**Kick-off: robot vacuum mop with lidar**

We build floor robots for a large appliance maker, who sells them under its own name. It wants one machine that vacuums and damp-mops in a single run and finds its way by lidar. Plan for 300,000 a year. The works cost must stay under 105 euros without the dock. The customer expects 3 % less each year, so one-off parts will hurt us.

**Size and mass:** within 390 x 390 mm in plan and 110 mm high; 4.2 kg at most. It must notice when its top is about to wedge under furniture.

**Cleaning**
- At least 4,500 Pa of suction with the inlet blocked.
- A mopped strip at least 240 mm wide.
- On carpet, the damp cloth rises at least 7 mm clear.
- Room for 250 ml of dust and 60 ml of usable water.
- Hair and rug fringes are everyday dirt.

**Driving:** 0.25 m/s on hard floor, and over a 15 mm door sill. A 5 N knock from the front or either side must register.

**Power:** 14.4 V, the customer's service standard. Three hours in quiet mode, at a mean of 24 W.

**Dock (fixed by the customer):** it supplies 20 to 24 V through two contacts 92 mm apart, 58 mm above the floor. It refills water on the centreline at 47 mm, and its infrared beacon is at 63 mm. It empties the dust by sucking at the robot's floor inlet.

**Handling and safety:** any cover that opens takes 5 N at its free edge. All laser light is Class 1 to IEC 60825-1.

We have a moulding shop and assembly lines. Our regular suppliers cover toolmaking, die casting, turning, stamping, springs, rubber, foam and textile cutting, extrusion, electronics assembly, motors, batteries and sensors.

The designer's answer:

**What the brief asks of the machine**

Three hours at 24 W need 72 Wh. At 3.7 kg the robot weighs 36 N. With the mops raised and about 45 % of that on each drive wheel, a wheel carries 16 N. Carpet, sills and wet floors set the drives. The price sets how many different parts there may be.

**1. Two mops at the rear, one roller between the wheels**

A single 240 mm disc at the rear of a 390 mm body would reach 45 mm ahead of the centre, into the roller's place. Its friction would also steer the robot. Two 137 mm pads with centres 138 mm apart turn in opposite directions. They wipe 275 mm and leave a 1 mm gap between them.

From front to rear come caster, battery, roller and wheels, dust bin, then fan and tank above the mops. The body is round, so that it can turn beside a wall, though the pads reach 12.5 mm past it at the rear corners.

The mops and fan pull the centre of mass backward. A 16 x 16 x 110 mm steel bar, about 0.22 kg, lies 122 mm ahead of the axle and moves the balance forward by 0.22 x 122 / 3.7 = 7 mm. The mass limit allows it.

**2. Lifting the mops without lift motors**

Two more motors with their drivers would be the plain answer, and the price rules them out. Instead, each mop's last gear is a sleeve with two ramps of 22 mm lead. Turning forward, it drives a cross pin in the spindle. Turning back, a wrap spring holds the spindle and the pin climbs 8 mm in 131 degrees. A coil spring presses the pad down with an estimated 3 N. The spindle is glass-filled PBT, which does not swell over the wet pad.

**3. One gear set for five drives**

Both wheels, both mops and the side brush use the same 370-size brushed motor, 12-tooth pinion and first cluster gear. Only the later gears differ:

| Drive | Ratio | Needed | Motor gives |
|---|---|---|---|
| Wheel | 55:1 | 0.20 N m | 5 mN m x 55 x 0.73 = 0.20 N m |
| Mop | 43:1 | 0.15 N m | 5 mN m x 43 x 0.73 = 0.16 N m |
| Side brush | 32:1 | 0.05 N m | 5 mN m x 32 x 0.73 = 0.12 N m |

The 0.73 allows 10 % loss in each of three stages. On that estimate the wheels have no margin and the mops 4 %, so both must be measured, and a stronger motor taken if they fall short. Gears are acetal, and the two clusters in each box turn on steel pins. The wheel's last mesh carries 0.6 N m / 19.2 mm = 31 N at peak, or about 31 / (4.6 x 0.8 x 0.35) = 24 MPa at the tooth root. The gear cases are glass-filled PBT, which holds the centres. The wheel and brush outputs run in 8 mm bore ball bearings, and each mop sleeve runs in two of 20 mm bore.

**4. Getting over the sill**

Fixed wheels would hang in the air once the nose is on the sill. Each wheel therefore sits on an arm that is also its gear case, and drops 26 mm under a spring. To climb 15 mm, a 70 mm tyre needs 16 N x 28.7 mm = 0.46 N m. The drive is planned for a 0.6 N m peak, about three times the motor's rated torque for a moment. A ramp under the nose rises from 10 to 18 mm, and the caster's fork is sloped like a ski.

**5. Dirt from floor to filter**

The roller has six soft fins on a 16 mm stainless tube, with no bristles for hair to wind into. It runs at 9,500 / 6.86 = 1,385 rpm. Its housing floats 5 mm at the roller, so it follows carpet. A soft bellows joins it to the bin. The inlet flap swings inward for our fan and outward for the dock.

The bin holds about 0.3 l after filter and finger wells. The tank fills the space left beside the fan. It holds 80 ml, of which 70 ml lies above the outlet.

**6. Feeling walls and low furniture**

The bumper moves back 4 mm against two springs and floats 1.8 mm sideways. Slanted windows turn a side knock into backward travel, so two light-beam sensors cover three directions. The deck is at 80 mm and the lidar turret ends at 96.5 mm. The turret's cap slides 1.2 mm and works a switch when it meets low furniture.

A 2 mm round belt turns the lidar head. Power reaches the head by induction and data by light, so no cable twists.

**7. Battery and wiring**

Four cells in series give 14.4 V. One string of 2.6 Ah holds only 37 Wh, so there are two: 14.4 x 5.2 = 75 Wh. One board lies across the front above the pack, with its plugs grouped to left and right. Cable bundles run back beside the bin, with a slack loop at each wheel arm. Water tubes stay at the rear.

**How the pieces are made**

- Covers, bumper, bin, roller housing and guard: ABS, injection moulded. Chassis, wheel housings and lid hinges, where the loads go, and the fan duct: PC-ABS. Keeping the dearer resin to these serves the price.
- Gear cases, lidar base and mop spindles: glass-filled PBT, moulded. Keys and windows: PC, moulded.
- Gears: acetal, moulded. Most draw straight, with bores cored.
- Tank and lid: PP, moulded and welded ultrasonically.
- Caster fork and wheel: PA6, moulded on straight cores, with side cores for the axle holes.
- Tyres, roller fins and side brush arms: TPE moulded over their hard cores; the steel tube needs a bonding primer first.
- Seals, foam, felt, hook tape and pad backing: die cut, since they are flat.
- Dock contacts: brass, stamped in a progressive die and nickel plated.
- Roller tube and ballast: sawn stock. Caster stem: cold headed. Springs: coiled wire.
- Bought: motors, blower, pump, battery, bearings, sensors, filter, valves, magnets and screws.

**Assembly and service**

1. Build the wheel, mop, brush, roller and lidar modules separately.
2. Fit the small sensors and mop drives to the chassis, then fan, duct, tank, pump and rear panel.
3. Add caster, roller module, bellows, brush drive and wheel modules.
4. Screw down ballast, obstacle sensor, board and lidar. Plug in the cables and set in the bin.
5. Join shell, lid, top cover and bumper, and lower them as one. Ramps squeeze the bumper springs onto their seats.
6. Fit keys, bumper strip, battery and bottom cover.
7. Add roller, guard, side brush and mop discs.

The user lifts out the bin from above. The roller comes out behind two latches, and the mop discs pull off their magnets. The battery is unplugged under the bottom cover.

**Check against the brief**

- **Size:** met, 353 x 350 x 96.5 mm, with pads and side brush inside that rectangle.
- **Mass:** met, at a design mass of 3.7 kg.
- **Suction:** to be tested, and the main risk. The blower is specified for 5,500 Pa at 34,000 rpm. At 20,000 rpm its 54 mm wheel would give at most 1.2 x 56² = 3.8 kPa, even without losses. At 34,000 rpm that limit is 1.2 x 96² = 11.1 kPa, and if half of it is lost, which is an estimate, 5.5 kPa remain. Before release the supplier must show the rated pressure at this speed, and 4,500 Pa must be measured with the inlet blocked. The high speed costs noise and run time at full power.
- **Mopped strip:** met in width, 275 mm; whether the pile closes the 1 mm gap is to be tested. If a streak stays, the pads must grow.
- **Mop lift:** met on a firm surface, 8 mm; how far the tyres sink into deep carpet is to be tested. Over 1 mm misses the 7 mm, and calls for longer ramps and a higher bay.
- **Dust:** met, about 300 ml. **Water:** met, about 70 ml usable.
- **Hair and fringes:** to be tested; no bars cross the roller's mouth to keep fringes out. The guard must get some if they wind in.
- **Speed:** met, 0.30 m/s at 82 rpm.
- **Sill:** to be tested, grip above all. A smooth tyre needs a friction of 28.7 / 20 = 1.4 at the edge, more than rubber surely gives, so the tread blocks must hook it or the tyre must grow. The raised mop hubs hang at 10.5 mm and need a bevel if they catch.
- **5 N knock:** to be tested. **Wedging:** to be tested.
- **Voltage:** met. **Three hours at 24 W:** to be tested; 75 / 24 = 3.1 h leaves little for ageing. A shortfall calls for cells above 2.6 Ah.
- **Dock positions:** met, contacts 92 mm apart at 58 mm, water at 47 mm, beacon at 63 mm. Charging from 20 to 24 V, refilling and emptying through the inlet are to be tested.
- **Open lid, 5 N:** to be tested at the hinge welds, the pins and the cover's edge that the hinges stop against. So are the catches of bin lid and roller guard.
- **Laser class:** the ranging module is bought as Class 1; the obstacle sensor is to be tested.
- **Volume:** to be tested. One cavity at 60 s a shot makes 300,000 in 5,000 hours.
- **Cost:** not costed. Before release, parts and labour must be summed against 105 euros, and the yearly 3 % planned. The shared gear set, brushed motors, motorless mop lift and choice of resins serve it.

design.py (build123d, millimetres) builds the pieces and their assembly, and ends with product, the parts list, where each made piece names the folder of its shop programs. Its other words: bodies: what moves as one, the first standing still; joins: how the copies of a body hold; joints: a tree, each at 0 in the pose drawn; stops: copies that meet at the end of a range; couples: gears, screws, belts and cables; followers: pushed along until they touch; rolls: how it runs on the floor; springs: their two ends; cables: drawn only; order: each copy with the way it comes from, and how far; show: about six seconds of the product at work; along: threaded on before the wire is fixed; bends: pressed aside as the other moves; limbs: a latch, tab or flap that bends as part of its piece; yearly: how many are made in a year; spec: the ratings, loads, sizes and flows of such a product; drives: what moves each axis. Part 1 of 5:

FILE: design.py
"""Robot vacuum and mop with a lidar turret. +x is its rear, -y its left side."""
import math
from functools import cache

from build123d import *


def polar(radius, angle, about=(0, 0)):
    return about[0] + radius * math.cos(math.radians(angle)), about[1] + radius * math.sin(math.radians(angle))


def bearing_to(a, b):
    return math.degrees(math.atan2(b[1] - a[1], b[0] - a[0]))


def swung(spot, angle, about=(0, 0)):
    return polar(math.dist(spot, about), bearing_to(about, spot) + angle, about)


def both(*spots):
    """Each spot on the left and on the right."""
    return [(x, side * abs(y)) for x, y in spots for side in (-1, 1)]


# Moulding
WALL, THICK_WALL = 2, 2.8
DRAFT = 0.6
SIDES = {"Left": -1, "Right": 1}

# Thread-forming screws: 2.9 x 9.5 for the frame, 2.2 x 6.5 for small cases
BIG_PILOT, BIG_CLEAR, BIG_BOSS, BIG_DEPTH = 2.3, 3.3, 6, 8.6
SMALL_PILOT, SMALL_CLEAR, SMALL_BOSS, SMALL_DEPTH = 1.75, 2.6, 4.6, 5.8

# Body
BODY_R = 175
TOP_Z = 80
DECK_Z = TOP_Z - WALL
CEILING_Z, SHELL_IN_R = DECK_Z - THICK_WALL, BODY_R - THICK_WALL
SKIRT_Z = 20
SHELL_END_X = 21
NOSE_R = 153  # top cover's edge behind the bumper
REAR_RIM_R = 169.5
LEDGE_R, LEDGE_Z = 166, 76.5  # the bumper slides on this ledge
VENT_ANGLE, VENT_Z, VENT_PITCH, VENT_HIGH, VENT_ROWS = 57.5, 28.5, 3.9, 2.2, 8
VENT_COLUMNS = (63.5, 81.5), (83.7, 108)  # along x
GROOVE_ANGLE, GROOVE_HALF, GROOVE_DEEP = 53, 21, 0.7
NOTCH_X, NOTCH_HALF, NOTCH_Z = 164.5, 26, 76  # finger notch in the rear edge
PANEL_HALF, PANEL_TOP = 69, 70
CONTACT_Y, CONTACT_Z, CONTACT_W, CONTACT_H, CONTACT_T = 46, 58, 17, 14, 0.4
INLET_Z, BEACON_Z = 47, 63
SHELL_SCREWS = both((-131, 77), (118, 110))
SHELL_BOSS_Z = 66
TOP_SCREWS = both((-100, 87), (-44, 57), (-44, 86), (60, 147)) + [(152, -22)]
TOP_BOSS_Z = 73.4

# Lid and keys
LID_R, LID_FRONT_X, LID_CORNER, LID_CUTOUT_R, SEAM = 138, -38, 46, 48, 0.5
LID_PIVOT, LID_HINGE_Y, LID_HINGE_W, LID_FOOT, LID_OPEN = (-48, 75.4), 71.5, 14, 40, 95
LID_MAGNET = (108, -46)
KEY_X, KEY_Y, KEY_T, KEY_TRAVEL, KEY_BEND = -125, 14.5, 1.1, 0.25, 1.15

# Bumper
BUMPER_AT = (-3, 0)
BUMPER_R, BUMPER_Z, BUMPER_TOP, BUMPER_END_X, BUMPER_INNER_R, BUMPER_TRAVEL = 173.5, 18, 79.2, 13, 158.5, 4
LIP_TOP = 26
STRIP_Z = 19.7
STRIP_SCREWS = both(*(polar(168.6, a, BUMPER_AT) for a in (97, 122, 168)))
PEGS, SIDE_FLOAT, SIDE_BACK = both((-20, 159.6)), 1.8, 2.2  # a flank pushed in by the first is cammed back by the second
SILL_Z = 20.3  # the bumper's lip is bevelled up to here, and rides onto a sill
EYE_HALF, EYE_Z = 32, (36.5, 65.5)
SIDE_EYE_X, SIDE_EYE_Z = (-39, -21), (30, 62)
BUMPER_SPRING_Y, BUMPER_SPRING_Z, BUMPER_SPRING_X = 62, 28.3, (-160.5, -142.5)
BUMPER_SENSORS, BUMPER_TRIP, BEAM_Z = both((-151, 42)), 0.8, 32.5
SWITCH_PRESSED, SWITCH_PINS, SWITCH_T, SWITCH_SWING = 5.5, 6.5, 5.8, 12.5  # pressed, the lever lies flat, past any operating point

# Underside and chassis
BELLY_Z, BELLY_FLAT_R, BELLY_FRONT_R, BELLY_REAR_R = 10, 145, 157.5, 171.9
BELLY_IN_Z = BELLY_Z + THICK_WALL
RAMP_X, RAMP_TOP = 14, 18.3  # the nose's ramp is a cone about this x, and rises above the bumper's lower edge
LABEL_X, LABEL_HALF, LABEL_DEEP = (-82, -54), 47.5, 0.25
BAY_Z, BAY_R = 21, 71
FLOOR_Z = BAY_Z + WALL
FLOOR_TOP = FLOOR_Z + WALL
FLOOR_FRONT_R, FLOOR_REAR_R = 164.3, 171.7
BELLY_SCREWS = {13.5: [(31, 0)] + both((-118, 60)), 17.5: both((44, 151)), 24.5: both((156, 50))}  # by the height of their seats
CLIFF_R, CLIFF_ANGLES, CLIFF = 149, (-118, -160, 160, 118), (8, 16, 7)
CARPET_AT, CARPET_D = (-126, 39), 16
SKID_R, SKID_W, SKID_SPAN = 47.5, 9, 66
OUTLETS, BAY_HOLES, BAY_WEEPS, BAY_DIMPLES = both((134, 68)), both((76, 88)), both((105, 104)), both((58.5, 60.5))
BATTERY_X, BATTERY_Y, BATTERY_TOP = (-108, -68), (-82, 68.4), 51.8  # well
PACK_PLUG = (-98, -76)  # in the roof of that well
BIN_X, BIN_HALF, BIN_TOP, BIN_WALL = (20, 70), 92, 73, 1.8
BIN_GATE = (sum(BIN_X) / 2, 0)
THROAT_HALF, THROAT_Z, SPIGOT_X, SPIGOT_WALL = 26, (28, 40), (5.6, 8.4), 1.2
FLAP_Z, FLAP_T, FLAP_GAP, FLAP_OPEN = 42, 0.5, 0.5, 70  # the inlet flap bends at this height
FINGER_X, FINGER_Y, FINGER_DEEP = (26, 48), (18, 38), 15  # wells in the bin's lid
FILTER_X, FILTER_HALF, FILTER_TOP = (54, 63), 36, BIN_TOP - 1.4
CATCH_Y, CATCH_Z, VALVE_AT = 50, 56, (45, 43)  # the bin lid's catches; x and z of the emptying valve
SPEAKER_AT = (-96, -106)
BULKHEAD_X, HARNESS_Z = 57, 68.5
WEIGHT_X, WEIGHT_Z, WEIGHT_BAR, WEIGHT_HALF, WEIGHT_SCREW_Y, WEIGHT_HOLE = -119.5, 36, 16, 55, 50.5, 3.5
HALL_AT = (13, 62)
WALL_SENSOR = (-38, -22, 156, 161.4)  # x and y
BOARD_Z, BOARD_T, BOARD_CORNER = 58, 1.6, 1.5
BOARD_EDGE = (-148, 50), (-120, 71), (-72, 71), (-72, 38), (-96, 38)  # each half
BOARD_WING_Y = 93  # the right half goes on to here, for the mapping computer
BOARD_SCREWS = both((-141, 30), (-88, 46))
PLUGS = {  # on the main board: x, y, the way its row of pins runs, pins, pitch
    "battery": (-92, -57.5, 0, 3, 3.96), "turret": (-83, -41, 0, 2, 1.5), "charge": (-90, 66, 0, 2, 2), "dock": (-106, -50.5, 0, 4, 2),
    "left wheel": (-77, -58.5, 90, 8, 2), "right wheel": (-77, 58.5, 90, 8, 2), "left mop": (-106, -66, 0, 5, 2), "right mop": (-106, 66, 0, 5, 2),
    "roller": (-77, -43.5, 90, 2, 2.5), "lidar": (-77, 43.5, 90, 5, 1.5), "fan": (-106, -57, 0, 6, 2), "brush": (-106, 57, 0, 2, 2),
    "pump": (-118, -57, 0, 2, 2), "bin": (-118, 57, 0, 3, 1.5), "speaker": (-129, -57, 0, 2, 1.5), "wall": (-106, 50.5, 0, 3, 1.5), "carpet": (-129, 57, 0, 3, 1.5),
    "left side cliff": (-120, -64, 0, 3, 1.5), "right side cliff": (-120, 64, 0, 3, 1.5), "left front cliff": (-138, -50, 0, 3, 1.5), "right front cliff": (-138, 50, 0, 3, 1.5),
    "left bumper": (-144, -40, 90, 3, 1.5), "right bumper": (-144, 40, 90, 3, 1.5), "obstacle": (-144, 20, 90, 4, 1.5),
}
CAMERA_SCREWS, CAMERA_Z = both((-152, 26)), 42

# Gears: module 0.6 at the motor, 0.8 at the output; heights count from the motor's wall
FINE, COARSE, SHIFT, BACKLASH = 0.6, 0.8, 0.3, 0.12
PINION, WHEEL_TEETH, SLOW_PINION, FAST_PINION = 12, 48, 14, 18
OUTPUT_TEETH, BRUSH_TEETH, IDLER_TEETH, ROLLER_TEETH = 48, 36, 32, 24
FINE_STEP = FINE * (PINION + WHEEL_TEETH) / 2
CASE_WALL, CASE_DEEP, LAYER = 1.6, 13.4, 3.6
OUTPUT_FROM, OUTPUT_TO = 8.2, 12.8
PIN_D, PIN_SEAT, PIN_BORE, PIN_BOSS = 2, 1.98, 2.15, 4.4
PIN_FLOOR, HUB_SUNK = 1 - CASE_WALL, 1.2  # blind holes keep the gears' pins in; their bosses reach into the hubs
GRIP = 0.03  # on the radius, where a bearing's ring is pressed into plastic or onto it
CLUSTER_ROOM, OUTPUT_ROOM, MOTOR_ROOM = 15.5, 20.6, 11.5
CAN_D, CAN_L, CAN_BOSS, CAN_SCREWS = 24.4, 30.8, 6.4, 8.5  # 370 motor

# Drive wheels; spots are (x, z)
AXLE, TRACK, TYRE_D, TYRE_W, RIM_D, TREAD_BLOCKS = (3, 35), 238, 70, 18, 60, 18
TYRE_SHOULDER = 1, 1.5  # bevel of the inboard blocks, which pass the wall of the mop's bay
ARM_Y = TRACK / 2 + TYRE_W / 2 + 1 + CASE_WALL
ARM_PIVOT, ARM_DROP, ARM_POST = (-50, 30), 29, (-48, 63)
ARM_SLOW = polar(COARSE * (SLOW_PINION + OUTPUT_TEETH) / 2, 180, AXLE)
ARM_FAST = polar(FINE_STEP, 105, ARM_SLOW)
ARM_MOTOR = polar(FINE_STEP, 168.5, ARM_FAST)
ARM_SCREWS = (-47.5, 40), (-36.5, 25.5), (-7.4, 59.5)
WELL_Y, WELL_REAR_X, WELL_TOP = (108.5, 148.4), 40, 72
WELL_SCREWS = (-59, 105), (-5, 152), (45, 138)
SPRING_Y, SPRING_PEG = 153.9, (35, 63)
DROPPED_MOTOR = swung(ARM_MOTOR, -ARM_DROP, ARM_PIVOT)
DROP_SWITCH = (DROPPED_MOTOR[0] + CAN_D / 2 + SWITCH_PRESSED, 100, 48.8)
WHEEL_HEX = 6.5

# Mops
MOP_X, MOP_Y, PAD_D, DISC_D, MOP_HUB_D, MOP_HEX = 97, 69, 137, 128, 35, 11
MOP_LIFT, MOP_SINK, MOP_LEAD, MOP_HEADING = 8, 1, 22, 100  # the pad can sink under the floor's level, so its spring bears on the floor
DISC_Z, SOCKET_Z, SPINDLE_D, SPINDLE_TOP, CROSS_PIN_Z = 7, 11.5, 16, 63, 47.25
CASE_TOP = FLOOR_TOP + CASE_WALL + CASE_DEEP  # underside of the mop and brush covers
MOP_SLOW = (COARSE * (FAST_PINION + OUTPUT_TEETH) / 2, 0)
MOP_FAST, MOP_MOTOR = (MOP_SLOW[0] + FINE_STEP, 0), (MOP_SLOW[0] + 2 * FINE_STEP, 0)
MOP_SCREWS, MOP_EARS = both((17.3, 17.2)), both((52, 20.5)) + [(-20.3, 17)]
TOWER_TOP, CLUTCH_Z = 72, (58.8, 61.5)
CLUTCH_WIRE, CLUTCH_TURNS, CLUTCH_PITCH, CLUTCH_GRIP = 0.6, 3.25, 0.61, 1.1  # the free coil's bore is this much under the spindle
CLUTCH_ANCHOR, CLUTCH_TOP, CLUTCH_BEND = 10.6, 64.5, 0.9  # its upturned end

# Coil springs: wire, outside, fitted length
SPRING_ENDS, MOP_SPRING_Z = (ARM_POST[0] - 2.9, SPRING_PEG[0] + 2.1), CROSS_PIN_Z + 5.8  # the wheel spring's hooks lie behind post and peg
WHEEL_SPRING = 0.8, 6.6, SPRING_ENDS[1] - SPRING_ENDS[0]
BUMPER_SPRING = 0.6, 6, BUMPER_SPRING_X[1] - BUMPER_SPRING_X[0]
MOP_SPRING = 0.6, 10, TOWER_TOP - MOP_SPRING_Z
TURRET_SPRING = 0.45, 4.5, 12

# Side brush
BRUSH_AT, BRUSH_R, BRUSH_ARMS, BRUSH_BOSS_D = (-87, 111), 60, 3, 30
BRUSH_SLOW = polar(COARSE * (FAST_PINION + BRUSH_TEETH) / 2, 255, BRUSH_AT)
BRUSH_FAST = polar(FINE_STEP, 172, BRUSH_SLOW)
BRUSH_MOTOR = polar(FINE_STEP, 62, BRUSH_FAST)
BRUSH_SCREWS, BRUSH_EARS = [(-76, 96.8), (-103.6, 76.2)], [(-68, 92), (-121.5, 74.5)]

# Roller; spots are (x, z)
ROLLER_AT, ROLLER_R, ROLLER_Y, FINS, FIN_TWIST = (-17, 19), 19, (-76, 87), 6, 100
CORE_D, CORE_WALL = 16, 1.5
HOOD_R, HOOD_Y, FRAME_Z, FRAME_REAR_X = 20.5, (-79, 94), 9, 20
FLOAT_PIVOT, FLOAT, SAG, FLOAT_ARMS = (-56, 19), 7.5, 1.5, (-26, 76)
GUARD_Z, GUARD_HALF, GUARD_WINDOW, GUARD_SEAMS = 3, 104, (-30, -3), (-80.5, 89)
LATCH_LEAF, LATCH_TRAVEL, LATCH_BARB, LATCH_ROOT_X = (5.8, 6.9), 1.4, 1.1, 3  # the leaf's faces, outward from a latch's place
LATCH_NOSE = 1.5  # stays under the chassis when the housing is on its stop
GUARD_SKIDS, GUARD_TABS, LATCHES = (-60, -19, 29, 70), (-47, -12, 23, 58), ((-29, -1), (38, 1))
HOOK_X, HOOK_Y, HOOK_Z, HOOK_REACH = (-34, -29), 98, 19, 1.3
ROLLER_DEEP = 10.6
ROLLER_IDLER = polar(COARSE * (ROLLER_TEETH + IDLER_TEETH) / 2, 145, ROLLER_AT)
ROLLER_CLUSTER = polar(COARSE * (SLOW_PINION + IDLER_TEETH) / 2, 70, ROLLER_IDLER)
ROLLER_MOTOR = polar(FINE_STEP, 200, ROLLER_CLUSTER)
ROLLER_SCREWS, ROLLER_EARS = [(-10.9, 34.4), (-54, 32)], [(-6, 43.5), (3, 32.5)]

# Caster
CASTER_AT, CASTER_D, CASTER_W, CASTER_TRAIL, FORK_D, FORK_TOP = (-135, 0), 24, 18, 7, 44, 32
STEM_Z, STEM_TOP = CASTER_D + 2, 42
FORK_NOSE, FORK_KEEL = (-17, 17), (0, 3.5)  # x and z: between them the fork slopes like a ski, and lifts the wheel onto a sill

# Lidar
LIDAR_AT, TURRET_D, HEIGHT, SLOT_Z, TURRET_POSTS = (-49, 0), 70, 96.5, (81.5, 88), (180, 45, -45)
LIDAR_Z, BELT_Z, BELT_WHEEL, BELT_PULLEY, BELT_SPAN, TURRET_FOOT = 59, 70.3, 56, 12, 46, 71.5
LIDAR_SCREWS = both((-27, 27), (61.5, 38))  # from the lidar's axis
TURRET_SCREWS, TURRET_TRAVEL, TURRET_SPIGOT = [polar(42.5, a) for a in TURRET_POSTS], 1.2, 4
BELT_NOTCH = 18, 1  # half width and height of the belt's way under the cap's skirt
TURRET_SPRING_AT, TURRET_FINGER = (41, 69.1), (39.5, -12.5)  # x and z of the spring's front end; x and y of the finger on the switch
VANES, VANE_R, VANE_TOP, HEAD_PEGS = 15, 20.6, 66.3, both((0, 18))  # the ring that the head counts its bearing from

# Fan, tank and pump
FAN_AT, FAN_R, FAN_Z, FAN_MOUTH = (114, -13), 34, (27, 55), (130, 148, -45)
DUCT_X, DUCT_Z, DUCT_HALF, DUCT_SCREWS = BIN_X[1] + 2, (57, 75), 31.6, [(82, -38), (84, 36), (128, 23.5)]
FAN_FOOT_R, FAN_KEY = 26, 100
FOAM, SPONGE_Y = 3, -52  # the foam of gasket and seats lies in gaps of 2
TANK_Z, TANK_R, TANK_WALL, TANK_SCREWS = (35, 72.4), 165, 1.3, [(116, 44), (158, -24)]
TANK_BARB, OVERFLOW, OVERFLOW_Z, DRAIN = (158, -12, 41.5), (155.5, 9.5), (28, 50, 70.5), (166, 0)
PUMP_AT, PUMP_Z, PUMP_SCREWS = (140, -70), 58, [(126, -84), (140, -86)]


# ---------------------------------------------------------------- sketches and features

def discs(d, *spots):
    with BuildSketch() as sketch:
        with Locations(*(spots or [(0, 0)])):
            Circle(d / 2)
    return sketch.sketch


def rect(x0, x1, y0, y1, r=0):
    with BuildSketch() as sketch:
        with Locations(((x0 + x1) / 2, (y0 + y1) / 2)):
            RectangleRounded(abs(x1 - x0), abs(y1 - y0), r) if r else Rectangle(abs(x1 - x0), abs(y1 - y0))
    return sketch.sketch


def polygon(*corners, r=0):
    """Corners are (x, y), or (x, y, radius)."""
    spots = [c[:2] for c in corners]
    clockwise = sum(a[0] * b[1] - a[1] * b[0] for a, b in zip(spots, spots[1:] + spots[:1])) < 0
    with BuildSketch() as sketch:
        Polygon(*(spots[::-1] if clockwise else spots), align=None)
        for x, y, *radius in corners:
            if radius or r:
                fillet(sketch.vertices().sort_by_distance((x, y, 0))[0], radius[0] if radius else r)
    return sketch.sketch


def rounded(shape, r, where=lambda corner: True):
    with BuildSketch() as sketch:
        add(shape)
        fillet([corner for corner in sketch.vertices() if where(corner)], r)
    return sketch.sketch


def hexagon(flats):
    with BuildSketch() as sketch:
        RegularPolygon(flats / 2, 6, major_radius=False)
    return sketch.sketch


def sector(r0, r1, a0, a1, about=(0, 0)):
    with BuildSketch() as sketch:
        with BuildLine():
            for r in (r0, r1):
                ThreePointArc(*(polar(r, a, about) for a in (a0, (a0 + a1) / 2, a1)))
            for a in (a0, a1):
                Line(polar(r0, a, about), polar(r1, a, about))
        make_face()
    return sketch.sketch


def wrap(*circles, grow=0):
    """The outline of a band drawn round circles (centre, radius), which are listed anticlockwise."""
    ahead = circles[1:] + circles[:1]
    normals = [bearing_to(a, b) - math.degrees(math.acos((ra - rb) / math.dist(a, b))) for (a, ra), (b, rb) in zip(circles, ahead)]
    with BuildSketch() as sketch:
        with BuildLine():
            for k, ((a, ra), (b, rb)) in enumerate(zip(circles, ahead)):
                start, sweep = normals[k - 1], (normals[k] - normals[k - 1]) % 360
                ThreePointArc(*(polar(ra + grow, start + sweep * t, a) for t in (0, 0.5, 1)))
                Line(polar(ra + grow, normals[k], a), polar(rb + grow, normals[k], b))
        make_face()
    return sketch.sketch


def prism(shapes, start, end, draft=None, plane=Plane.XY):
    """Solids from the sketches at start to end; they narrow by the draft, which walls to 3 mm go without."""
    high = abs(end - start)
    draft = (DRAFT if high > 3.001 else 0) if draft is None else draft
    solids = []
    for face in [f for shape in (shapes if isinstance(shapes, list) else [shapes]) for f in shape.faces()]:
        solid = Solid.extrude(face, (0, 0, end - start))
        if draft:
            walls = [f for f in solid.faces() if abs(f.normal_at().Z) < 0.5]
            solid = solid.draft(walls, Plane((0, 0, 0), z_dir=(0, 0, end - start)), draft)
        solids.append(plane.offset(start).location * solid)
    return solids


def pad(shapes, start, end, draft=None, plane=Plane.XY):
    add(prism(shapes, start, end, draft, plane))


def pocket(shapes, start, end, draft=None, plane=Plane.XY):
    add(prism(shapes, start, end, draft, plane), mode=Mode.SUBTRACT)


def fence(outer, inner, root, tip):
    """A wall that thins from its root to its tip."""
    return prism(outer, root, tip)[0].cut(*prism(inner, tip, root))


def turned(*corners, about=(0, 0)):
    """A solid of revolution about an upright axis; corners are (r, z) or (r, z, radius)."""
    return Pos(*about) * Solid.revolve((Plane.XZ * polygon(*corners)).face(), 360, Axis.Z)


def rod(d, start, end, way=(0, 0, 1), at=(0, 0, 0)):
    return Solid.make_cylinder(d / 2, end - start, Plane(Vector(at) + Vector(way) * start, z_dir=way))


def block(x0, x1, y0, y1, z0, z1):
    return Solid.make_box(abs(x1 - x0), abs(y1 - y0), abs(z1 - z0), Plane((min(x0, x1), min(y0, y1), min(z0, z1))))


def cut(*solids):
    add(list(solids), mode=Mode.SUBTRACT)


def pilot(spot, mouth, end, d=BIG_PILOT):
    """The hole for a thread-forming screw, with a lead-in."""
    way = math.copysign(1, end - mouth)
    return turned((0, mouth), (d / 2 + 0.3, mouth), (d / 2, mouth + 0.3 * way), (d / 2 - 0.009 * abs(end - mouth), end), (0, end), about=spot)


def other_hand(shape, plane=Plane.XZ):
    with BuildPart() as mirrored:
        add(shape.mirror(plane))
    return mirrored.part


def slope(high):
    """What a drafted wall of this height leans in by."""
    return high * math.tan(math.radians(DRAFT))


# ---------------------------------------------------------------- shell, covers and bumper

def deck_outline(inset=0):
    """Wide behind the bumper's ends, narrow inside the bumper."""
    rear = polygon((-11 + inset, -137), (SHELL_END_X + 16 + inset, -185), (200, -185), (200, 185), (SHELL_END_X + 16 + inset, 185), (-11 + inset, 137))
    return discs(2 * (NOSE_R - inset)) + (discs(2 * (REAR_RIM_R - inset)) & rear)


def rear_notch():
    return polygon((NOTCH_X, -NOTCH_HALF, 8), (NOTCH_X + 16, -NOTCH_HALF - 24), (NOTCH_X + 16, NOTCH_HALF + 24), (NOTCH_X, NOTCH_HALF, 8))


def lid_outline(grow=0):
    half = discs(2 * (LID_R + grow)) & rect(LID_FRONT_X - grow, 200, -200, 200)
    return rounded(half, LID_CORNER + grow, lambda corner: corner.X < 0) - discs(2 * (LID_CUTOUT_R - grow), LIDAR_AT)


def key_outline(grow=0):
    lens = discs(2 * (135 + grow)) & rect(-140, KEY_X + 9 + grow, -40, 40)
    return rounded(lens & polygon((-140, -34 - grow), (-110, -28 - grow), (-110, 28 + grow), (-140, 34 + grow)), 4.5 + grow)


def vent_slots(side):
    slots = [rect(a + 0.2 * k + (2.3 if k in (0, VENT_ROWS - 1) and a == VENT_COLUMNS[0][0] else 0), b + 0.2 * k, z - VENT_HIGH / 2, z + VENT_HIGH / 2)
             for k in range(VENT_ROWS) for z in [VENT_Z + k * VENT_PITCH] for a, b in VENT_COLUMNS]
    return prism(slots, -side * BODY_R, -side * 128, 0, Plane.XZ)


def vent_grooves(side):
    """Shallow grooves that carry the slots on round the wall and fade out."""
    grooves = []
    for z in (VENT_Z + k * VENT_PITCH for k in range(VENT_ROWS)):
        r = BODY_R - slope(z - SKIRT_Z)
        half, rise = r * math.sin(math.radians(GROOVE_HALF)), r * (1 - math.cos(math.radians(GROOVE_HALF))) - GROOVE_DEEP
        flatter = (half ** 2 + rise ** 2) / (2 * rise)
        band = sector(flatter, flatter + 3, side * GROOVE_ANGLE - 25, side * GROOVE_ANGLE + 25, polar(r - GROOVE_DEEP - flatter, side * GROOVE_ANGLE))
        grooves += prism(band, z - VENT_HIGH / 2 - 0.15, z + VENT_HIGH / 2 + 0.15)
    return grooves


def panel_opening():
    return prism(rect(150, 185, -PANEL_HALF, PANEL_HALF), SKIRT_Z, PANEL_TOP)[0]


def bumper_opening():
    return prism(rect(-180, 0, -180, 180), SKIRT_Z, LEDGE_Z - 4)[0]


def panel_ribs():
    return [rect(SHELL_IN_R - 4.6, SHELL_IN_R - 2.8, -3, 3).rotate(Axis.Z, a) for a in (-24, 24)]


def hinge_slots():
    return [rect(LID_PIVOT[0] - 15.4, LID_PIVOT[0] + 25, y - LID_HINGE_W / 2 - 0.3, y + LID_HINGE_W / 2 + 0.3) for y in (-LID_HINGE_Y, LID_HINGE_Y)]


def bin_catches():
    """On the bin's long walls, with x pointing outward."""
    return [Location((x, y), turn) for x, turn in zip(BIN_X, (180, 0)) for y in (-CATCH_Y, CATCH_Y)]


def turret_opening():
    return wrap((LIDAR_AT, TURRET_D / 2 + 3), ((LIDAR_AT[0] + TURRET_TRAVEL, LIDAR_AT[1]), TURRET_D / 2 + 3))


def peg_windows():
    """The bumper floats in these, backward and sideways; the slanted inner flank turns a push from the side into travel, and centres it again."""
    back = BUMPER_TRAVEL + 0.3
    centres = (0.1, 0), (0.1 + SIDE_BACK, -SIDE_FLOAT), (back, -SIDE_FLOAT), (back, SIDE_FLOAT), (0.1, SIDE_FLOAT)
    return prism([wrap(*[((x + dx, y + side * dy), 2.1) for dx, dy in centres][::side]) for side, (x, y) in zip(SIDES.values(), PEGS)], LEDGE_Z, LEDGE_Z - WALL)


def make_upper_shell():
    lean, under = slope(TOP_Z - SKIRT_Z), CEILING_Z
    with BuildPart() as shell:
        add(turned((0, SKIRT_Z), (BODY_R, SKIRT_Z), (BODY_R - lean, TOP_Z, 3.5), (REAR_RIM_R, TOP_Z), (REAR_RIM_R, DECK_Z), (0, DECK_Z)) & prism(rect(SHELL_END_X, 200, -200, 200), SKIRT_Z, TOP_Z)[0])
        pad(discs(2 * (LEDGE_R + lean)), SKIRT_Z, LEDGE_Z)
        pad(deck_outline(0.3) & (discs(2 * LEDGE_R - 0.4) + rect(SHELL_END_X + 1, 200, -200, 200)), LEDGE_Z, DECK_Z)
        cut(turned((0, SKIRT_Z), (SHELL_IN_R, SKIRT_Z), (SHELL_IN_R - lean, under, 1), (0, under)) & prism(rect(SHELL_END_X + WALL, 200, -200, 200), SKIRT_Z, TOP_Z)[0])
        pocket(discs(2 * (LEDGE_R + lean - WALL)), SKIRT_Z, LEDGE_Z - WALL)
        pocket(discs(2 * (NOSE_R - WALL)), LEDGE_Z - WALL, under)
        cut(bumper_opening(), panel_opening())
        # finger notch, with the nub that centres the robot in its dock
        pad(discs(2 * (BODY_R - 1.6)) & rect(NOTCH_X - WALL, 180, -NOTCH_HALF - 14, NOTCH_HALF + 14), under + 0.5, NOTCH_Z - WALL)
        pocket(rear_notch(), TOP_Z, NOTCH_Z)
        pad(rect(169, 173.5, -3, 3, 1), NOTCH_Z, NOTCH_Z + 3)
        for side in SIDES.values():
            cut(*vent_grooves(side))
            cut(*vent_slots(side))
        # ribs behind the rear panel, bosses, hinge saddles and cups for the top cover's bosses
        pad(panel_ribs(), under, PANEL_TOP - 5)
        pad(discs(BIG_BOSS + 0.2, *SHELL_SCREWS), under, SHELL_BOSS_Z)
        pad(discs(8.4, *TOP_SCREWS), under, TOP_BOSS_Z - 1.6)
        pad([rect(LID_PIVOT[0] - 3, LID_PIVOT[0] + 3, y - 11.8, y + 11.8) for y in (-LID_HINGE_Y, LID_HINGE_Y)], under, DECK_Z - 5)
        pad(discs(7, (KEY_X, 0)), under, DECK_Z - 5)
        add(turned((0, under), (6.2, under), (6.2, DECK_Z - 4.8), (4.5, DECK_Z - 4.8), (4.5, DECK_Z - 7.8), (0, DECK_Z - 7.8), about=LID_MAGNET))
        cut(turned((0, DECK_Z), (4.9, DECK_Z), (4.8, DECK_Z - 3.4), (3.05, DECK_Z - 3.4), (3.05, DECK_Z - 6.4), (0, DECK_Z - 6.4), about=LID_MAGNET))
        pocket([rect(LID_PIVOT[0] + 20, LID_PIVOT[0] + LID_FOOT + 2.2, y - LID_HINGE_W / 2 - 2, y + LID_HINGE_W / 2 + 2) for y in (-LID_HINGE_Y, LID_HINGE_Y)], DECK_Z, DECK_Z - 1.5)
        pocket([rect(LID_PIVOT[0] - 1.05, LID_PIVOT[0] + 1.05, y - 10.2, y + 10.2) for y in (-LID_HINGE_Y, LID_HINGE_Y)], DECK_Z, LID_PIVOT[1] - 1)
        pocket(discs(SMALL_BOSS + 0.6, *TOP_SCREWS), DECK_Z, TOP_BOSS_Z)
        pocket(discs(SMALL_CLEAR, *TOP_SCREWS), TOP_BOSS_Z, TOP_BOSS_Z - 1.6)
        cut(*(pilot(spot, SHELL_BOSS_Z, SHELL_BOSS_Z + BIG_DEPTH) for spot in SHELL_SCREWS))
        # openings for the turret, the bin, the hinges, the keys and the bumper's pegs
        pocket(turret_opening(), DECK_Z, under)
        pocket([rect(BIN_X[0] - 1, BIN_X[1] + 1, -BIN_HALF - 1, BIN_HALF + 1, 7), *(place * rect(0, 3.9, -7.3, 7.3) for place in bin_catches())], DECK_Z, under)
        pocket(hinge_slots(), DECK_Z, DECK_Z - 5)
        pocket(key_outline(0.3) - rect(KEY_X - 20, KEY_X + 20, -4, 4), DECK_Z, DECK_Z - 0.8)
        pocket(discs(5, *both((KEY_X, KEY_Y))), DECK_Z, under)
        pocket(discs(3, (KEY_X, 0)), DECK_Z, DECK_Z - 5, 0)
        cut(*peg_windows())
    return shell.part


def make_top_cover():
    with BuildPart() as cover:
        pad(deck_outline(0.3), DECK_Z, TOP_Z)
        chamfer(cover.faces().sort_by(Axis.Z)[-1].edges(), 0.5)
        pocket(rear_notch(), TOP_Z, DECK_Z)
        pocket(lid_outline(SEAM) + discs(206, (LID_R + 4.5 - 103, 0)).intersect(rect(100, 150, -80, 80))[0], TOP_Z, DECK_Z)  # with the finger gap behind the lid
        pocket(key_outline(0.3), TOP_Z, DECK_Z)
        cut(turned((0, DECK_Z), (TURRET_D / 2 + 2.5, DECK_Z), (TURRET_D / 2 + 2.5, TOP_Z - 0.85), (LID_CUTOUT_R - 3, TOP_Z), (0, TOP_Z), about=LIDAR_AT))
        pocket(turret_opening(), TOP_Z, DECK_Z)
        pad(discs(SMALL_BOSS + 0.1, *TOP_SCREWS), DECK_Z, TOP_BOSS_Z)
        cut(*(pilot(spot, TOP_BOSS_Z, TOP_BOSS_Z + 5.5, SMALL_PILOT) for spot in TOP_SCREWS))
        # nibs that keep the hinge pins in their saddles
        pad([rect(LID_PIVOT[0] - 0.8, LID_PIVOT[0] + 0.8, y + 7.6 * way, y + 9.9 * way) for y in (-LID_HINGE_Y, LID_HINGE_Y) for way in (-1, 1)], DECK_Z, LID_PIVOT[1] + 1.05)
    return cover.part


def make_lid():
    with BuildPart() as lid:
        pad(lid_outline(), DECK_Z, TOP_Z)
        pocket(polygon((LID_FRONT_X - 1, DECK_Z), (LID_FRONT_X + 5, DECK_Z), (LID_FRONT_X - 1, DECK_Z + 1.2)), -150, 150, 0, Plane.XZ)  # lets the front edge swing clear
        pocket(polygon((LID_R - 5, DECK_Z), (LID_R + 1, DECK_Z), (LID_R + 1, DECK_Z + 1.2)), -45, 45, 0, Plane.XZ)  # finger bevel
        # fences that place the hinges' feet for welding, and the magnet's cup
        end, half = LID_PIVOT[0] + LID_FOOT, LID_HINGE_W / 2
        pad([rect(end - 4, end + 1.3, y - half - 1.3, y + half + 1.3) - rect(end - 5, end + 0.1, y - half - 0.1, y + half + 0.1) for y in (-LID_HINGE_Y, LID_HINGE_Y)], DECK_Z, DECK_Z - 1)
        pad(discs(8.5, LID_MAGNET) - discs(6.1, LID_MAGNET), DECK_Z, DECK_Z - 3)
    return lid.part


def make_lid_hinge():
    """A gooseneck about its pin; it meets the top cover's edge between two screws when the lid is open."""
    rise, edge, neck, thick = DECK_Z - LID_PIVOT[1], LID_FRONT_X - SEAM - LID_PIVOT[0], 11, 3.8
    arm = math.degrees(math.atan2(rise, edge) - math.asin(thick / 2 / math.hypot(rise, edge))) - LID_OPEN
    with BuildPart() as hinge:
        bow = sector(neck, neck + thick, arm - 9, 20) & rect(-20, 20, -20, rise)
        foot = polygon((12, rise - thick), (18, rise - thick), (24, rise - 1.2), (LID_FOOT, rise - 1.2), (LID_FOOT, rise), (12, rise))
        profile = bow + rect(0, neck + 1.5, -thick / 2, thick / 2).rotate(Axis.Z, arm) + discs(4.8) + foot
        for way in (-1, 1):
            pad(profile, 0, way * LID_HINGE_W / 2)
        cut(rod(PIN_BORE, -LID_HINGE_W, LID_HINGE_W))
    return hinge.part


def make_key_strip():
    """Each half bends about the peg in the middle and pushes its switch. It is glued in last, standing on the switches, which sets their travel."""
    under = TOP_Z - KEY_T
    with BuildPart() as strip:
        pad(key_outline(), under, TOP_Z)
        chamfer(strip.faces().sort_by(Axis.Z)[-1].edges(), 0.3)
        add(turned((0, under), (1.47, under), (1.45, DECK_Z - 4.5), (1.1, DECK_Z - 5), (0, DECK_Z - 5), about=(KEY_X, 0)))
        pad(discs(3, *both((KEY_X, KEY_Y))), under, BOARD_Z + BOARD_T + 5)
    return strip.part


def contact_place(side):
    angle = side * math.degrees(math.asin(CONTACT_Y / (BODY_R - 1.2)))
    return Location((*polar(BODY_R - 1.2, angle), CONTACT_Z), (0, 0, angle))


def panel_wall(outer, inner):
    lean = slope(PANEL_TOP - SKIRT_Z)
    return turned((inner, SKIRT_Z), (outer, SKIRT_Z), (outer - lean, PANEL_TOP), (inner - lean, PANEL_TOP))


def panel_face():
    top, low = PANEL_TOP - 0.25, PANEL_HALF - 0.25 + slope(SKIRT_Z)
    return prism(polygon((-low, 0), (low, 0), (low - slope(top), top), (slope(top) - low, top)), 130, 200, 0, Plane.YZ)[0]


def make_rear_panel():
    half, top = PANEL_HALF - 0.25, PANEL_TOP - 0.25
    with BuildPart() as panel:
        add(panel_wall(BODY_R, SHELL_IN_R) & panel_face())
        # flanges behind the shell's edges
        for side in SIDES.values():
            add(panel_wall(SHELL_IN_R - 0.15, SHELL_IN_R - WALL) & block(150, 180, side * (half - 3), side * (half + 4), FLOOR_TOP, top - 1))
            add(panel_wall(SHELL_IN_R + 0.5, SHELL_IN_R - 1) & panel_face() & block(150, 180, side * (half - 3), side * PANEL_HALF, FLOOR_TOP, top - 1))
        # recess round the water inlet
        pad(rect(-24, 24, INLET_Z - 12, INLET_Z + 11, 5), BODY_R - 3.2, BODY_R - 6, 0, Plane.YZ)
        add(panel_wall(BODY_R - 1, BODY_R - 6) & prism(rect(-24, 24, INLET_Z - 12, INLET_Z + 11, 5), BODY_R - 3.2, BODY_R, 0, Plane.YZ)[0])
        pocket(rect(-22, 22, INLET_Z - 10, INLET_Z + 9, 3.5), BODY_R, BODY_R - 4, 3, Plane.YZ)
        pocket(discs(8.4, (0, INLET_Z)), BODY_R - 4, BODY_R - 6, 0, Plane.YZ)
        pocket([rect(-6, 6, BEACON_Z - 2.5, BEACON_Z + 2.5), rect(-7, 7, SKIRT_Z - 1, SKIRT_Z + 5, 0.8)], 180, 160, 0, Plane.YZ)
        # seats and windows of the charging contacts
        cut(*(contact_place(side) * block(-CONTACT_T, 3, -CONTACT_W / 2 - 0.3, CONTACT_W / 2 + 0.3, -CONTACT_H / 2 - 0.35, CONTACT_H / 2 + 0.35) for side in SIDES.values()))
        pocket([rect(y - 5, y + 5, CONTACT_Z - CONTACT_H / 2 - 0.17, CONTACT_Z + CONTACT_H / 2 + 0.17) for y in (-CONTACT_Y, CONTACT_Y)], 180, 160, 0, Plane.YZ)
    return panel.part


CONTACT_LEG, CONTACT_LEG_W, CONTACT_BEND, CONTACT_FLARE, CONTACT_SHOULDER = 5, 7, 0.4, 6, 1.4


def make_charging_contact():
    """A fixed plate for the dock's sprung contact; its two flared legs spring into the panel's window, and the lead is soldered to one."""
    half, t = CONTACT_H / 2, CONTACT_T
    with BuildPart() as contact:
        tip = polar(CONTACT_LEG, 180 - CONTACT_FLARE, (0, half))
        root = (-t, half - t * math.tan(math.radians(45 - CONTACT_FLARE / 2)), CONTACT_BEND)
        leg = [(0, half, CONTACT_BEND + t), tip, polar(t, 270 - CONTACT_FLARE, tip), root]
        u = polygon(*leg, *((x, -z, *r) for x, z, *r in reversed(leg)))
        pad(u, -CONTACT_LEG_W / 2, CONTACT_LEG_W / 2, 0, Plane.XZ)
        pad(rect(-CONTACT_W / 2, CONTACT_W / 2, CONTACT_SHOULDER - half, half - CONTACT_SHOULDER, 1), -t, 0, 0, Plane.YZ)
    return contact.part


def bumper_r(z):
    return BUMPER_R - (z - BUMPER_Z) / (BUMPER_TOP - BUMPER_Z)


def bumper_skin(outer, inner):
    """A wall that lies between these depths under the bumper's face."""
    return turned((BUMPER_R - inner, BUMPER_Z), (BUMPER_R - outer, BUMPER_Z), (bumper_r(75) - outer, 75), (bumper_r(75) - inner, 75), about=BUMPER_AT)


def eye(grow=0):
    return rect(-EYE_HALF - grow, EYE_HALF + grow, EYE_Z[0] - grow, EYE_Z[1] + grow, 4 + grow)


def side_eye(grow=0):
    return rect(SIDE_EYE_X[0] - grow, SIDE_EYE_X[1] + grow, SIDE_EYE_Z[0] - grow, SIDE_EYE_Z[1] + grow, 3 + grow)


def side_eye_bevel():
    x = sum(SIDE_EYE_X) / 2
    turn = math.degrees(math.asin((BUMPER_AT[0] - x) / BUMPER_R))
    half, (z0, z1) = (SIDE_EYE_X[1] - SIDE_EYE_X[0]) / 2, SIDE_EYE_Z
    rims = [(Plane.XZ.offset(-r) * rect(-half - wide, half + wide, z0 - high, z1 + high, 3 + high)).face().outer_wire() for r, wide, high in ((171.2, -0.5, -0.3), (174.2, 6, 2.4))]
    return Location(BUMPER_AT, turn) * Solid.make_loft(rims, ruled=True)


def make_bumper():
    under = LEDGE_Z + 0.3
    with BuildPart() as bumper:
        add(turned((BUMPER_R - WALL, BUMPER_Z), (BUMPER_R, BUMPER_Z), (bumper_r(BUMPER_TOP), BUMPER_TOP, 3.5), (154, BUMPER_TOP - 0.2), (154, under + 0.3), (bumper_r(under) - WALL, under, 1), about=BUMPER_AT))
        lip = turned((BUMPER_R - 1, BUMPER_Z), (BODY_R, BUMPER_Z), (BODY_R - 0.1, LIP_TOP - 2, 1.5), (BUMPER_R - 1, LIP_TOP + 0.6), about=BUMPER_AT)
        add(lip & prism(polygon((-190, BUMPER_Z - 1), (-4, BUMPER_Z - 1), (-9, LIP_TOP + 1, 5), (-190, LIP_TOP + 1)), -190, 190, 0, Plane.XZ)[0])
        cut(turned((BUMPER_R - 1.3, BUMPER_Z), (BODY_R + 1, BUMPER_Z), (BODY_R + 1, SILL_Z), (BODY_R, SILL_Z), about=BUMPER_AT))
        pocket(discs(2 * BUMPER_INNER_R), BUMPER_TOP + 0.5, under, 0)
        pocket(rect(BUMPER_END_X - 0.3, 200, -200, 200), BUMPER_TOP + 0.5, BUMPER_Z)
        pocket([polygon((BUMPER_END_X, side * 169), (0, side * 156), (BUMPER_END_X, side * 150)) for side in SIDES.values()], BUMPER_TOP + 0.5, under, 0)
        # scoop and windows
        scoop = polygon((-58, EYE_Z[0] - 4), (58, EYE_Z[0] - 4), (47, EYE_Z[1] + 2.5), (-47, EYE_Z[1] + 2.5), r=5)
        cut(bumper_skin(-2, 0.8) & prism(scoop, -185, -150, 0, Plane.YZ)[0])
        pocket(eye(), -185, -160, 0, Plane.YZ)
        pocket(side_eye(), -185, -160, 0, Plane.XZ)
        cut(side_eye_bevel())
        # bosses for the strip's screws
        add([turned((0, STRIP_Z), (2.5, STRIP_Z), (2.6, LIP_TOP), (0, LIP_TOP), about=spot) for spot in STRIP_SCREWS])
        add([Location(spot, bearing_to(BUMPER_AT, spot)) * prism(rect(1.2, 3.6, -2.2, 2.2), LIP_TOP, STRIP_Z)[0] for spot in STRIP_SCREWS])
        cut(*(pilot(spot, STRIP_Z, STRIP_Z + 5.5, SMALL_PILOT) for spot in STRIP_SCREWS))
        # guide pegs, pins that grip and guide the springs, and vanes that break the sensors' beams
        pad(discs(4, *PEGS), under + 0.5, LEDGE_Z - WALL + 0.2, 0)
        inside = turned((0, BUMPER_Z), (BUMPER_R - 1, BUMPER_Z), (BUMPER_R - 1, 40), (0, 40), about=BUMPER_AT)
        for y in (-BUMPER_SPRING_Y, BUMPER_SPRING_Y):
            add(rod(6.2, BUMPER_SPRING_X[0] - 5, BUMPER_SPRING_X[0], (1, 0, 0), (0, y, BUMPER_SPRING_Z)) & inside)
            add(Location((BUMPER_SPRING_X[0], y, BUMPER_SPRING_Z), (0, 90, 0)) * turned((0, 0), (2.42, 0), (2.4, 1.8), (1.9, 3), (1.7, 12), (1, 13), (0, 13)))
        add([prism(rect(y - 1.1, y + 1.1, BEAM_Z - 3, BEAM_Z + 3), x - 22, x - BUMPER_TRIP, None, Plane.YZ)[0] & inside for x, y in BUMPER_SENSORS])
    return bumper.part


def make_bumper_strip():
    with BuildPart() as strip:
        pad((discs(2 * (BUMPER_R - WALL - 0.2), BUMPER_AT) - discs(2 * 162)) & rect(-200, BUMPER_END_X - 4, -200, 200), STRIP_Z - 1.6, STRIP_Z)
        pocket(discs(FORK_D + 8, (CASTER_AT[0] - BUMPER_TRAVEL, 0)), STRIP_Z - 1.6, STRIP_Z)
        cut(*(turned((0, STRIP_Z - 1.6), (2, STRIP_Z - 1.6), (SMALL_CLEAR / 2, STRIP_Z - 0.9), (SMALL_CLEAR / 2, STRIP_Z), (0, STRIP_Z), about=spot) for spot in STRIP_SCREWS))  # sunk heads catch on no sill
    return strip.part


def make_front_window():
    with BuildPart() as pane:
        add(bumper_skin(1, WALL + 0.1) & prism(eye(-0.2), -185, -160, 0, Plane.YZ)[0])
        add(bumper_skin(WALL + 0.05, WALL + 1.1) & prism(eye(2.5), -185, -160, 0, Plane.YZ)[0])
    return pane.part


def make_side_window():
    with BuildPart() as pane:
        add(bumper_skin(WALL + 0.05, WALL + 1.35) & prism(side_eye(2.5), -185, -160, 0, Plane.XZ)[0])
    return pane.part


def mop_bay(grow=0):
    """The recess that the raised mops lie in."""
    rings = discs(2 * (BAY_R + grow), *both((MOP_X, MOP_Y))) + polygon((MOP_X, -MOP_Y - BAY_R - grow), (200, -MOP_Y - BAY_R - grow), (200, MOP_Y + BAY_R + grow), (MOP_X, MOP_Y + BAY_R + grow))
    return rounded(rings, 9 - grow, lambda corner: abs(corner.Y) < 1)


def over_ramp(z):
    """What lies above the nose's ramp, when that starts from this height."""
    foot, rise = BELLY_FLAT_R + RAMP_X, (RAMP_TOP - BELLY_Z) / (BELLY_FRONT_R - BELLY_FLAT_R)
    return turned((0, z - 2 * rise), (foot - 2, z - 2 * rise), (foot + 40, z + 40 * rise), (0, z + 40 * rise), about=(RAMP_X, 0))


def belly(inset=0):
    """The underside as a solid, this far inside its skin."""
    rise = (SKIRT_Z - BELLY_Z) / (BELLY_REAR_R - BELLY_FLAT_R)
    z = BELLY_Z + inset * THICK_WALL / WALL
    dish = turned((0, z), (BELLY_FLAT_R, z, 30), (180, z + rise * (180 - BELLY_FLAT_R)), (180, 30), (0, 30))
    plan = discs(2 * (BELLY_FRONT_R - inset)) + (discs(2 * (BELLY_REAR_R - inset)) & rect(SHELL_END_X + WALL + 0.4 + inset, 200, -200, 200))
    return (dish & over_ramp(z) & prism(plan, FLOOR_Z, BELLY_Z - 1)[0]).cut(*prism(mop_bay(inset), BELLY_Z - 0.5, BAY_Z + inset, 6))


def cliff_places():
    return [Location(polar(CLIFF_R, a), a) for a in CLIFF_ANGLES]


def cliff_funnel(wall=0):
    """Flares from the sensor's face down to the underside."""
    rims = [(Pos(0, 0, z) * rect(-inner - wall, outer + wall, -half - wall, half + wall, 1 + wall)).face().outer_wire()
            for z, inner, outer, half in ((FLOOR_Z - CLIFF[2], 3.3, 3.3, 7.3), (BELLY_Z - 0.5, 7.6, 4.4, 11.6))]
    return Solid.make_loft(rims, ruled=True)


def skid_places():
    return [Location((MOP_X, side * MOP_Y, 0), (0, 0, a)) for side in SIDES.values() for a in (180, 60, -60)]


def skid_outline(grow=0):
    ends = [polar(SKID_R, a) for a in (-SKID_SPAN / 2, SKID_SPAN / 2)]
    return sector(SKID_R - SKID_W / 2 - grow, SKID_R + SKID_W / 2 + grow, -SKID_SPAN / 2, SKID_SPAN / 2) + discs(SKID_W + 2 * grow, *ends)


SKID_PEGS = [polar(SKID_R, a) for a in (-24, 24)]


def make_arc_strip():
    """Three of these keep the raised disc from tilting."""
    with BuildPart() as strip:
        pad(skid_outline(), BAY_Z - 0.8, BAY_Z + 0.5)
        add([turned((0, BAY_Z), (1.45, BAY_Z), (1.45, FLOOR_Z - 0.5), (1.2, FLOOR_Z - 0.1), (0, FLOOR_Z - 0.1), about=spot) for spot in SKID_PEGS])
    return strip.part


def wheel_opening(side):
    y0, y1 = (side * y for y in WELL_Y)
    return polygon((-40, y0), (37.5, y0), (37.5, side * 133), (28, side * 133), (28, y1 - side * 0.4), (-48, y1 - side * 0.4), (-48, side * 127.5), (-40, side * 127.5), r=2.5)


def speaker_holes():
    return discs(3, SPEAKER_AT, *(polar(7, a, SPEAKER_AT) for a in range(0, 360, 60)))


def belly_openings():
    return [*(wheel_opening(side) for side in SIDES.values()), rect(-41, FRAME_REAR_X + 2.7, -GUARD_HALF - 1.5, GUARD_HALF + 1.5, 3),
            discs(FORK_D + 3, CASTER_AT), discs(BRUSH_BOSS_D + 1, BRUSH_AT), discs(CARPET_D - 1.4, CARPET_AT), speaker_holes()]


def make_bottom_cover():
    with BuildPart() as cover:
        add(belly())
        cut(belly(WALL))
        add([(place * cliff_funnel(WALL)) & belly(0.5) for place in cliff_places()])
        pocket(belly_openings(), BELLY_Z - 1, FLOOR_Z, 0)
        cut(*(place * cliff_funnel() for place in cliff_places()))
        for gap, z in ((0.2, FLOOR_Z - CLIFF[2]), (1.5, FLOOR_Z - 5.2)):  # room for the sensors and their holders
            pocket([place * rect(-CLIFF[0] / 2 - gap, CLIFF[0] / 2 + gap, -CLIFF[1] / 2 - gap, CLIFF[1] / 2 + gap, gap) for place in cliff_places()], z, FLOOR_Z, -DRAFT)
        cut(*(turned((0, BELLY_Z), (r + wide, BELLY_Z), (r - 0.2, BELLY_Z + wide + 0.2), (0, BELLY_Z + wide + 0.2), about=spot) for spot, r, wide in ((CARPET_AT, CARPET_D / 2 - 0.7, 1.8), (CASTER_AT, FORK_D / 2 + 1.5, 1.2))))
        pocket(rect(*LABEL_X, -LABEL_HALF, LABEL_HALF, 4), BELLY_Z, BELLY_Z + LABEL_DEEP)
        pocket([discs(33, *both((MOP_X, MOP_Y))), discs(4.4, *OUTLETS), discs(6, *BAY_HOLES), discs(2.5, *BAY_WEEPS)], BAY_Z, FLOOR_Z)
        pocket([discs(8.6, *OUTLETS), discs(5, *BAY_DIMPLES) - discs(2.6, *BAY_DIMPLES)], BAY_Z, BAY_Z + 0.3)
        pocket(rect(163, 180, -7, 7), BAY_Z, FLOOR_Z)
        cut(rod(FORK_D + 7.6, BELLY_IN_Z + 0.4, FLOOR_Z, at=(*CASTER_AT, 0)) & over_ramp(BELLY_IN_Z + 0.4))  # room for the caster's well
        pocket([place * skid_outline(0.15) for place in skid_places()], BAY_Z, BAY_Z + 0.5)
        pocket([place * discs(3, *SKID_PEGS) for place in skid_places()], BAY_Z, FLOOR_Z)
        for seat, spots in BELLY_SCREWS.items():
            add([turned((0, BELLY_Z + 0.5), (5.1, BELLY_Z + 0.5), (4.9, seat + WALL), (0, seat + WALL), about=spot) & (belly(1) + block(-180, 180, -180, 180, FLOOR_Z, 30)) for spot in spots])
            pocket(discs(7, *spots), BELLY_Z, seat)
            pocket(discs(BIG_CLEAR, *spots), seat, seat + WALL)
        # posts under the roller housing's trunnions, and ribs that its arms drop onto when the robot is lifted
        pad([rect(FLOAT_PIVOT[0] - 2, FLOAT_PIVOT[0] + 2, y + way * 0.9, y + way * 2.7) for y, way in zip(FLOAT_ARMS, (-1, 1))], BELLY_Z + 1, FLOAT_PIVOT[1] - 2.6)
        pad([rect(-45, -43.4, y - way * 1, y - way * 7) for y, way in zip(FLOAT_ARMS, (-1, 1))], BELLY_Z + 1, swung((-43.4, FLOAT_PIVOT[1] - 1.7), -SAG, FLOAT_PIVOT)[1])
    return cover.part

def belt_notch():
    half, high = BELT_NOTCH
    return prism(rect(-half, half, TURRET_D / 2 - 6, TURRET_D / 2 + 4), TURRET_FOOT, TURRET_FOOT + high)[0]


def make_turret_cap():
    """Slides back on three spigots when it meets low furniture, and works a switch."""
    r, (low, high), ear, play = TURRET_D / 2, SLOT_Z, TURRET_FOOT + 1.6, 0.15
    x, finger = TURRET_SPRING_AT[0], TURRET_FINGER
    slots = [wrap(((sx - play, sy), TURRET_SPIGOT / 2 + play), ((sx + play - TURRET_TRAVEL, sy), TURRET_SPIGOT / 2 + play)) for sx, sy in TURRET_SCREWS]
    with BuildPart() as cap:
        add(turned((0, HEIGHT), (r - 0.3, HEIGHT, 2.2), (r, high), (r - 1.8, high), (r - 2, HEIGHT - 1.8, 0.8), (0, HEIGHT - 1.8)))
        add(turned((r + 0.7, TURRET_FOOT), (r + 2.4, TURRET_FOOT), (r + 2.1, low - 0.6), (r + 1.5, low), (r + 0.5, low)))
        post = turned((r - 1.6, low - 3), (r + 1.2, low - 3), (r + 1.2, low - 0.2), (r + 0.65, low - 0.2), (r, high), (r - 0.6, high + 0.3), (r - 1.75, high + 0.3)) & prism(rect(25, 45, -1.9, 1.9), high + 1, low - 3)[0]
        add([post.rotate(Axis.Z, a) for a in TURRET_POSTS])
        # a rib behind each post, slotted ears, and the tongue that bears on the spring and the switch
        rib = along_y(polygon((r - 1.2, low - 3), (r - 1.2, HEIGHT - 1.6), (r - 6.5, HEIGHT - 1.6), (r - 4.5, low - 1), (r - 3, low - 3)), -1, 1) & prism(rect(20, 40, -0.7, 0.7), HEIGHT - 1, low - 3)[0]
        add([rib.rotate(Axis.Z, a) for a in TURRET_POSTS])
        ears = [wrap(((sx - TURRET_TRAVEL / 2, sy), 4.2), (polar(r - 2, a), 4.5)) for (sx, sy), a in zip(TURRET_SCREWS, TURRET_POSTS)]
        tongue = polygon((r - 3, finger[1] - 2.5), (x + 1, finger[1] - 2.5, 1), (x + 1, -3.5, 1), (x + TURRET_SPRING[2], -3.5, 1), (x + TURRET_SPRING[2], 3.5, 1), (r - 3, 3.5))
        pad([shape - discs(TURRET_D + 2.4) for shape in (*ears, tongue)], TURRET_FOOT, ear)
        pocket(slots, TURRET_FOOT, ear)
        cut(belt_notch())
        add(along_y(polygon((x - 4, TURRET_FOOT), (x, TURRET_FOOT), (x, TURRET_FOOT - 3), (x - 0.8, TURRET_FOOT - 4.2), (x - 3.8, TURRET_FOOT - 4.2)), -1, 1) & prism(rect(30, 50, -0.8, 0.8), TURRET_FOOT, TURRET_FOOT - 5)[0])
        add(turned((0, TURRET_FOOT), (1.5, TURRET_FOOT), (1.41, LIDAR_FLOOR + 2), (0.9, LIDAR_FLOOR + 1), (0, LIDAR_FLOOR + 1), about=finger))
    return cap.part


# ---------------------------------------------------------------- chassis, bin, fan duct and tank

def mop_place(side):
    return Location((MOP_X, side * MOP_Y, 0), (0, 0, side * MOP_HEADING))


def mop_posts():
    return [tuple((mop_place(side) * Pos(*ear)).position)[:2] for side in SIDES.values() for ear in MOP_EARS]


def lidar_posts():
    return [(LIDAR_AT[0] + x, y) for x, y in LIDAR_SCREWS]


def well_screws():
    return [(x, side * y) for side in SIDES.values() for x, y in WELL_SCREWS]


def posts(spots, top, small=False):
    """Screw posts on the chassis floor, cored from below up to the pilot hole."""
    boss, hole, depth = (SMALL_BOSS + 0.6, SMALL_PILOT, SMALL_DEPTH) if small else (BIG_BOSS, BIG_PILOT, BIG_DEPTH)
    pad(discs(boss + 2 * slope(top - FLOOR_TOP), *spots), FLOOR_TOP, top)
    pocket(discs(hole + 0.6 + 2 * slope(top - FLOOR_Z), *spots), FLOOR_Z, top - depth)
    cut(*(pilot(spot, top, top - depth, hole) for spot in spots))


def throat_notch():
    return prism(rect(BIN_X[0] - 3.4, BIN_X[0] + 0.2, -THROAT_HALF - 4.2, THROAT_HALF + 4.2), FLOOR_Z, THROAT_Z[1] + 3)[0]


def saddle_notches():
    x, z = FLOAT_PIVOT
    slot = polygon((x - 2.75, z - 4), (x + 2.75, z - 4), (x + 2.65, z + 2.6, 2.4), (x - 2.65, z + 2.6, 2.4))
    return [solid for y, way in zip(FLOAT_ARMS, (-1, 1)) for solid in prism(slot, -y, -y - way * 4, 0, Plane.XZ)]


def float_stop():
    return swung((FRAME_REAR_X - 2, FRAME_Z + WALL), FLOAT, FLOAT_PIVOT)
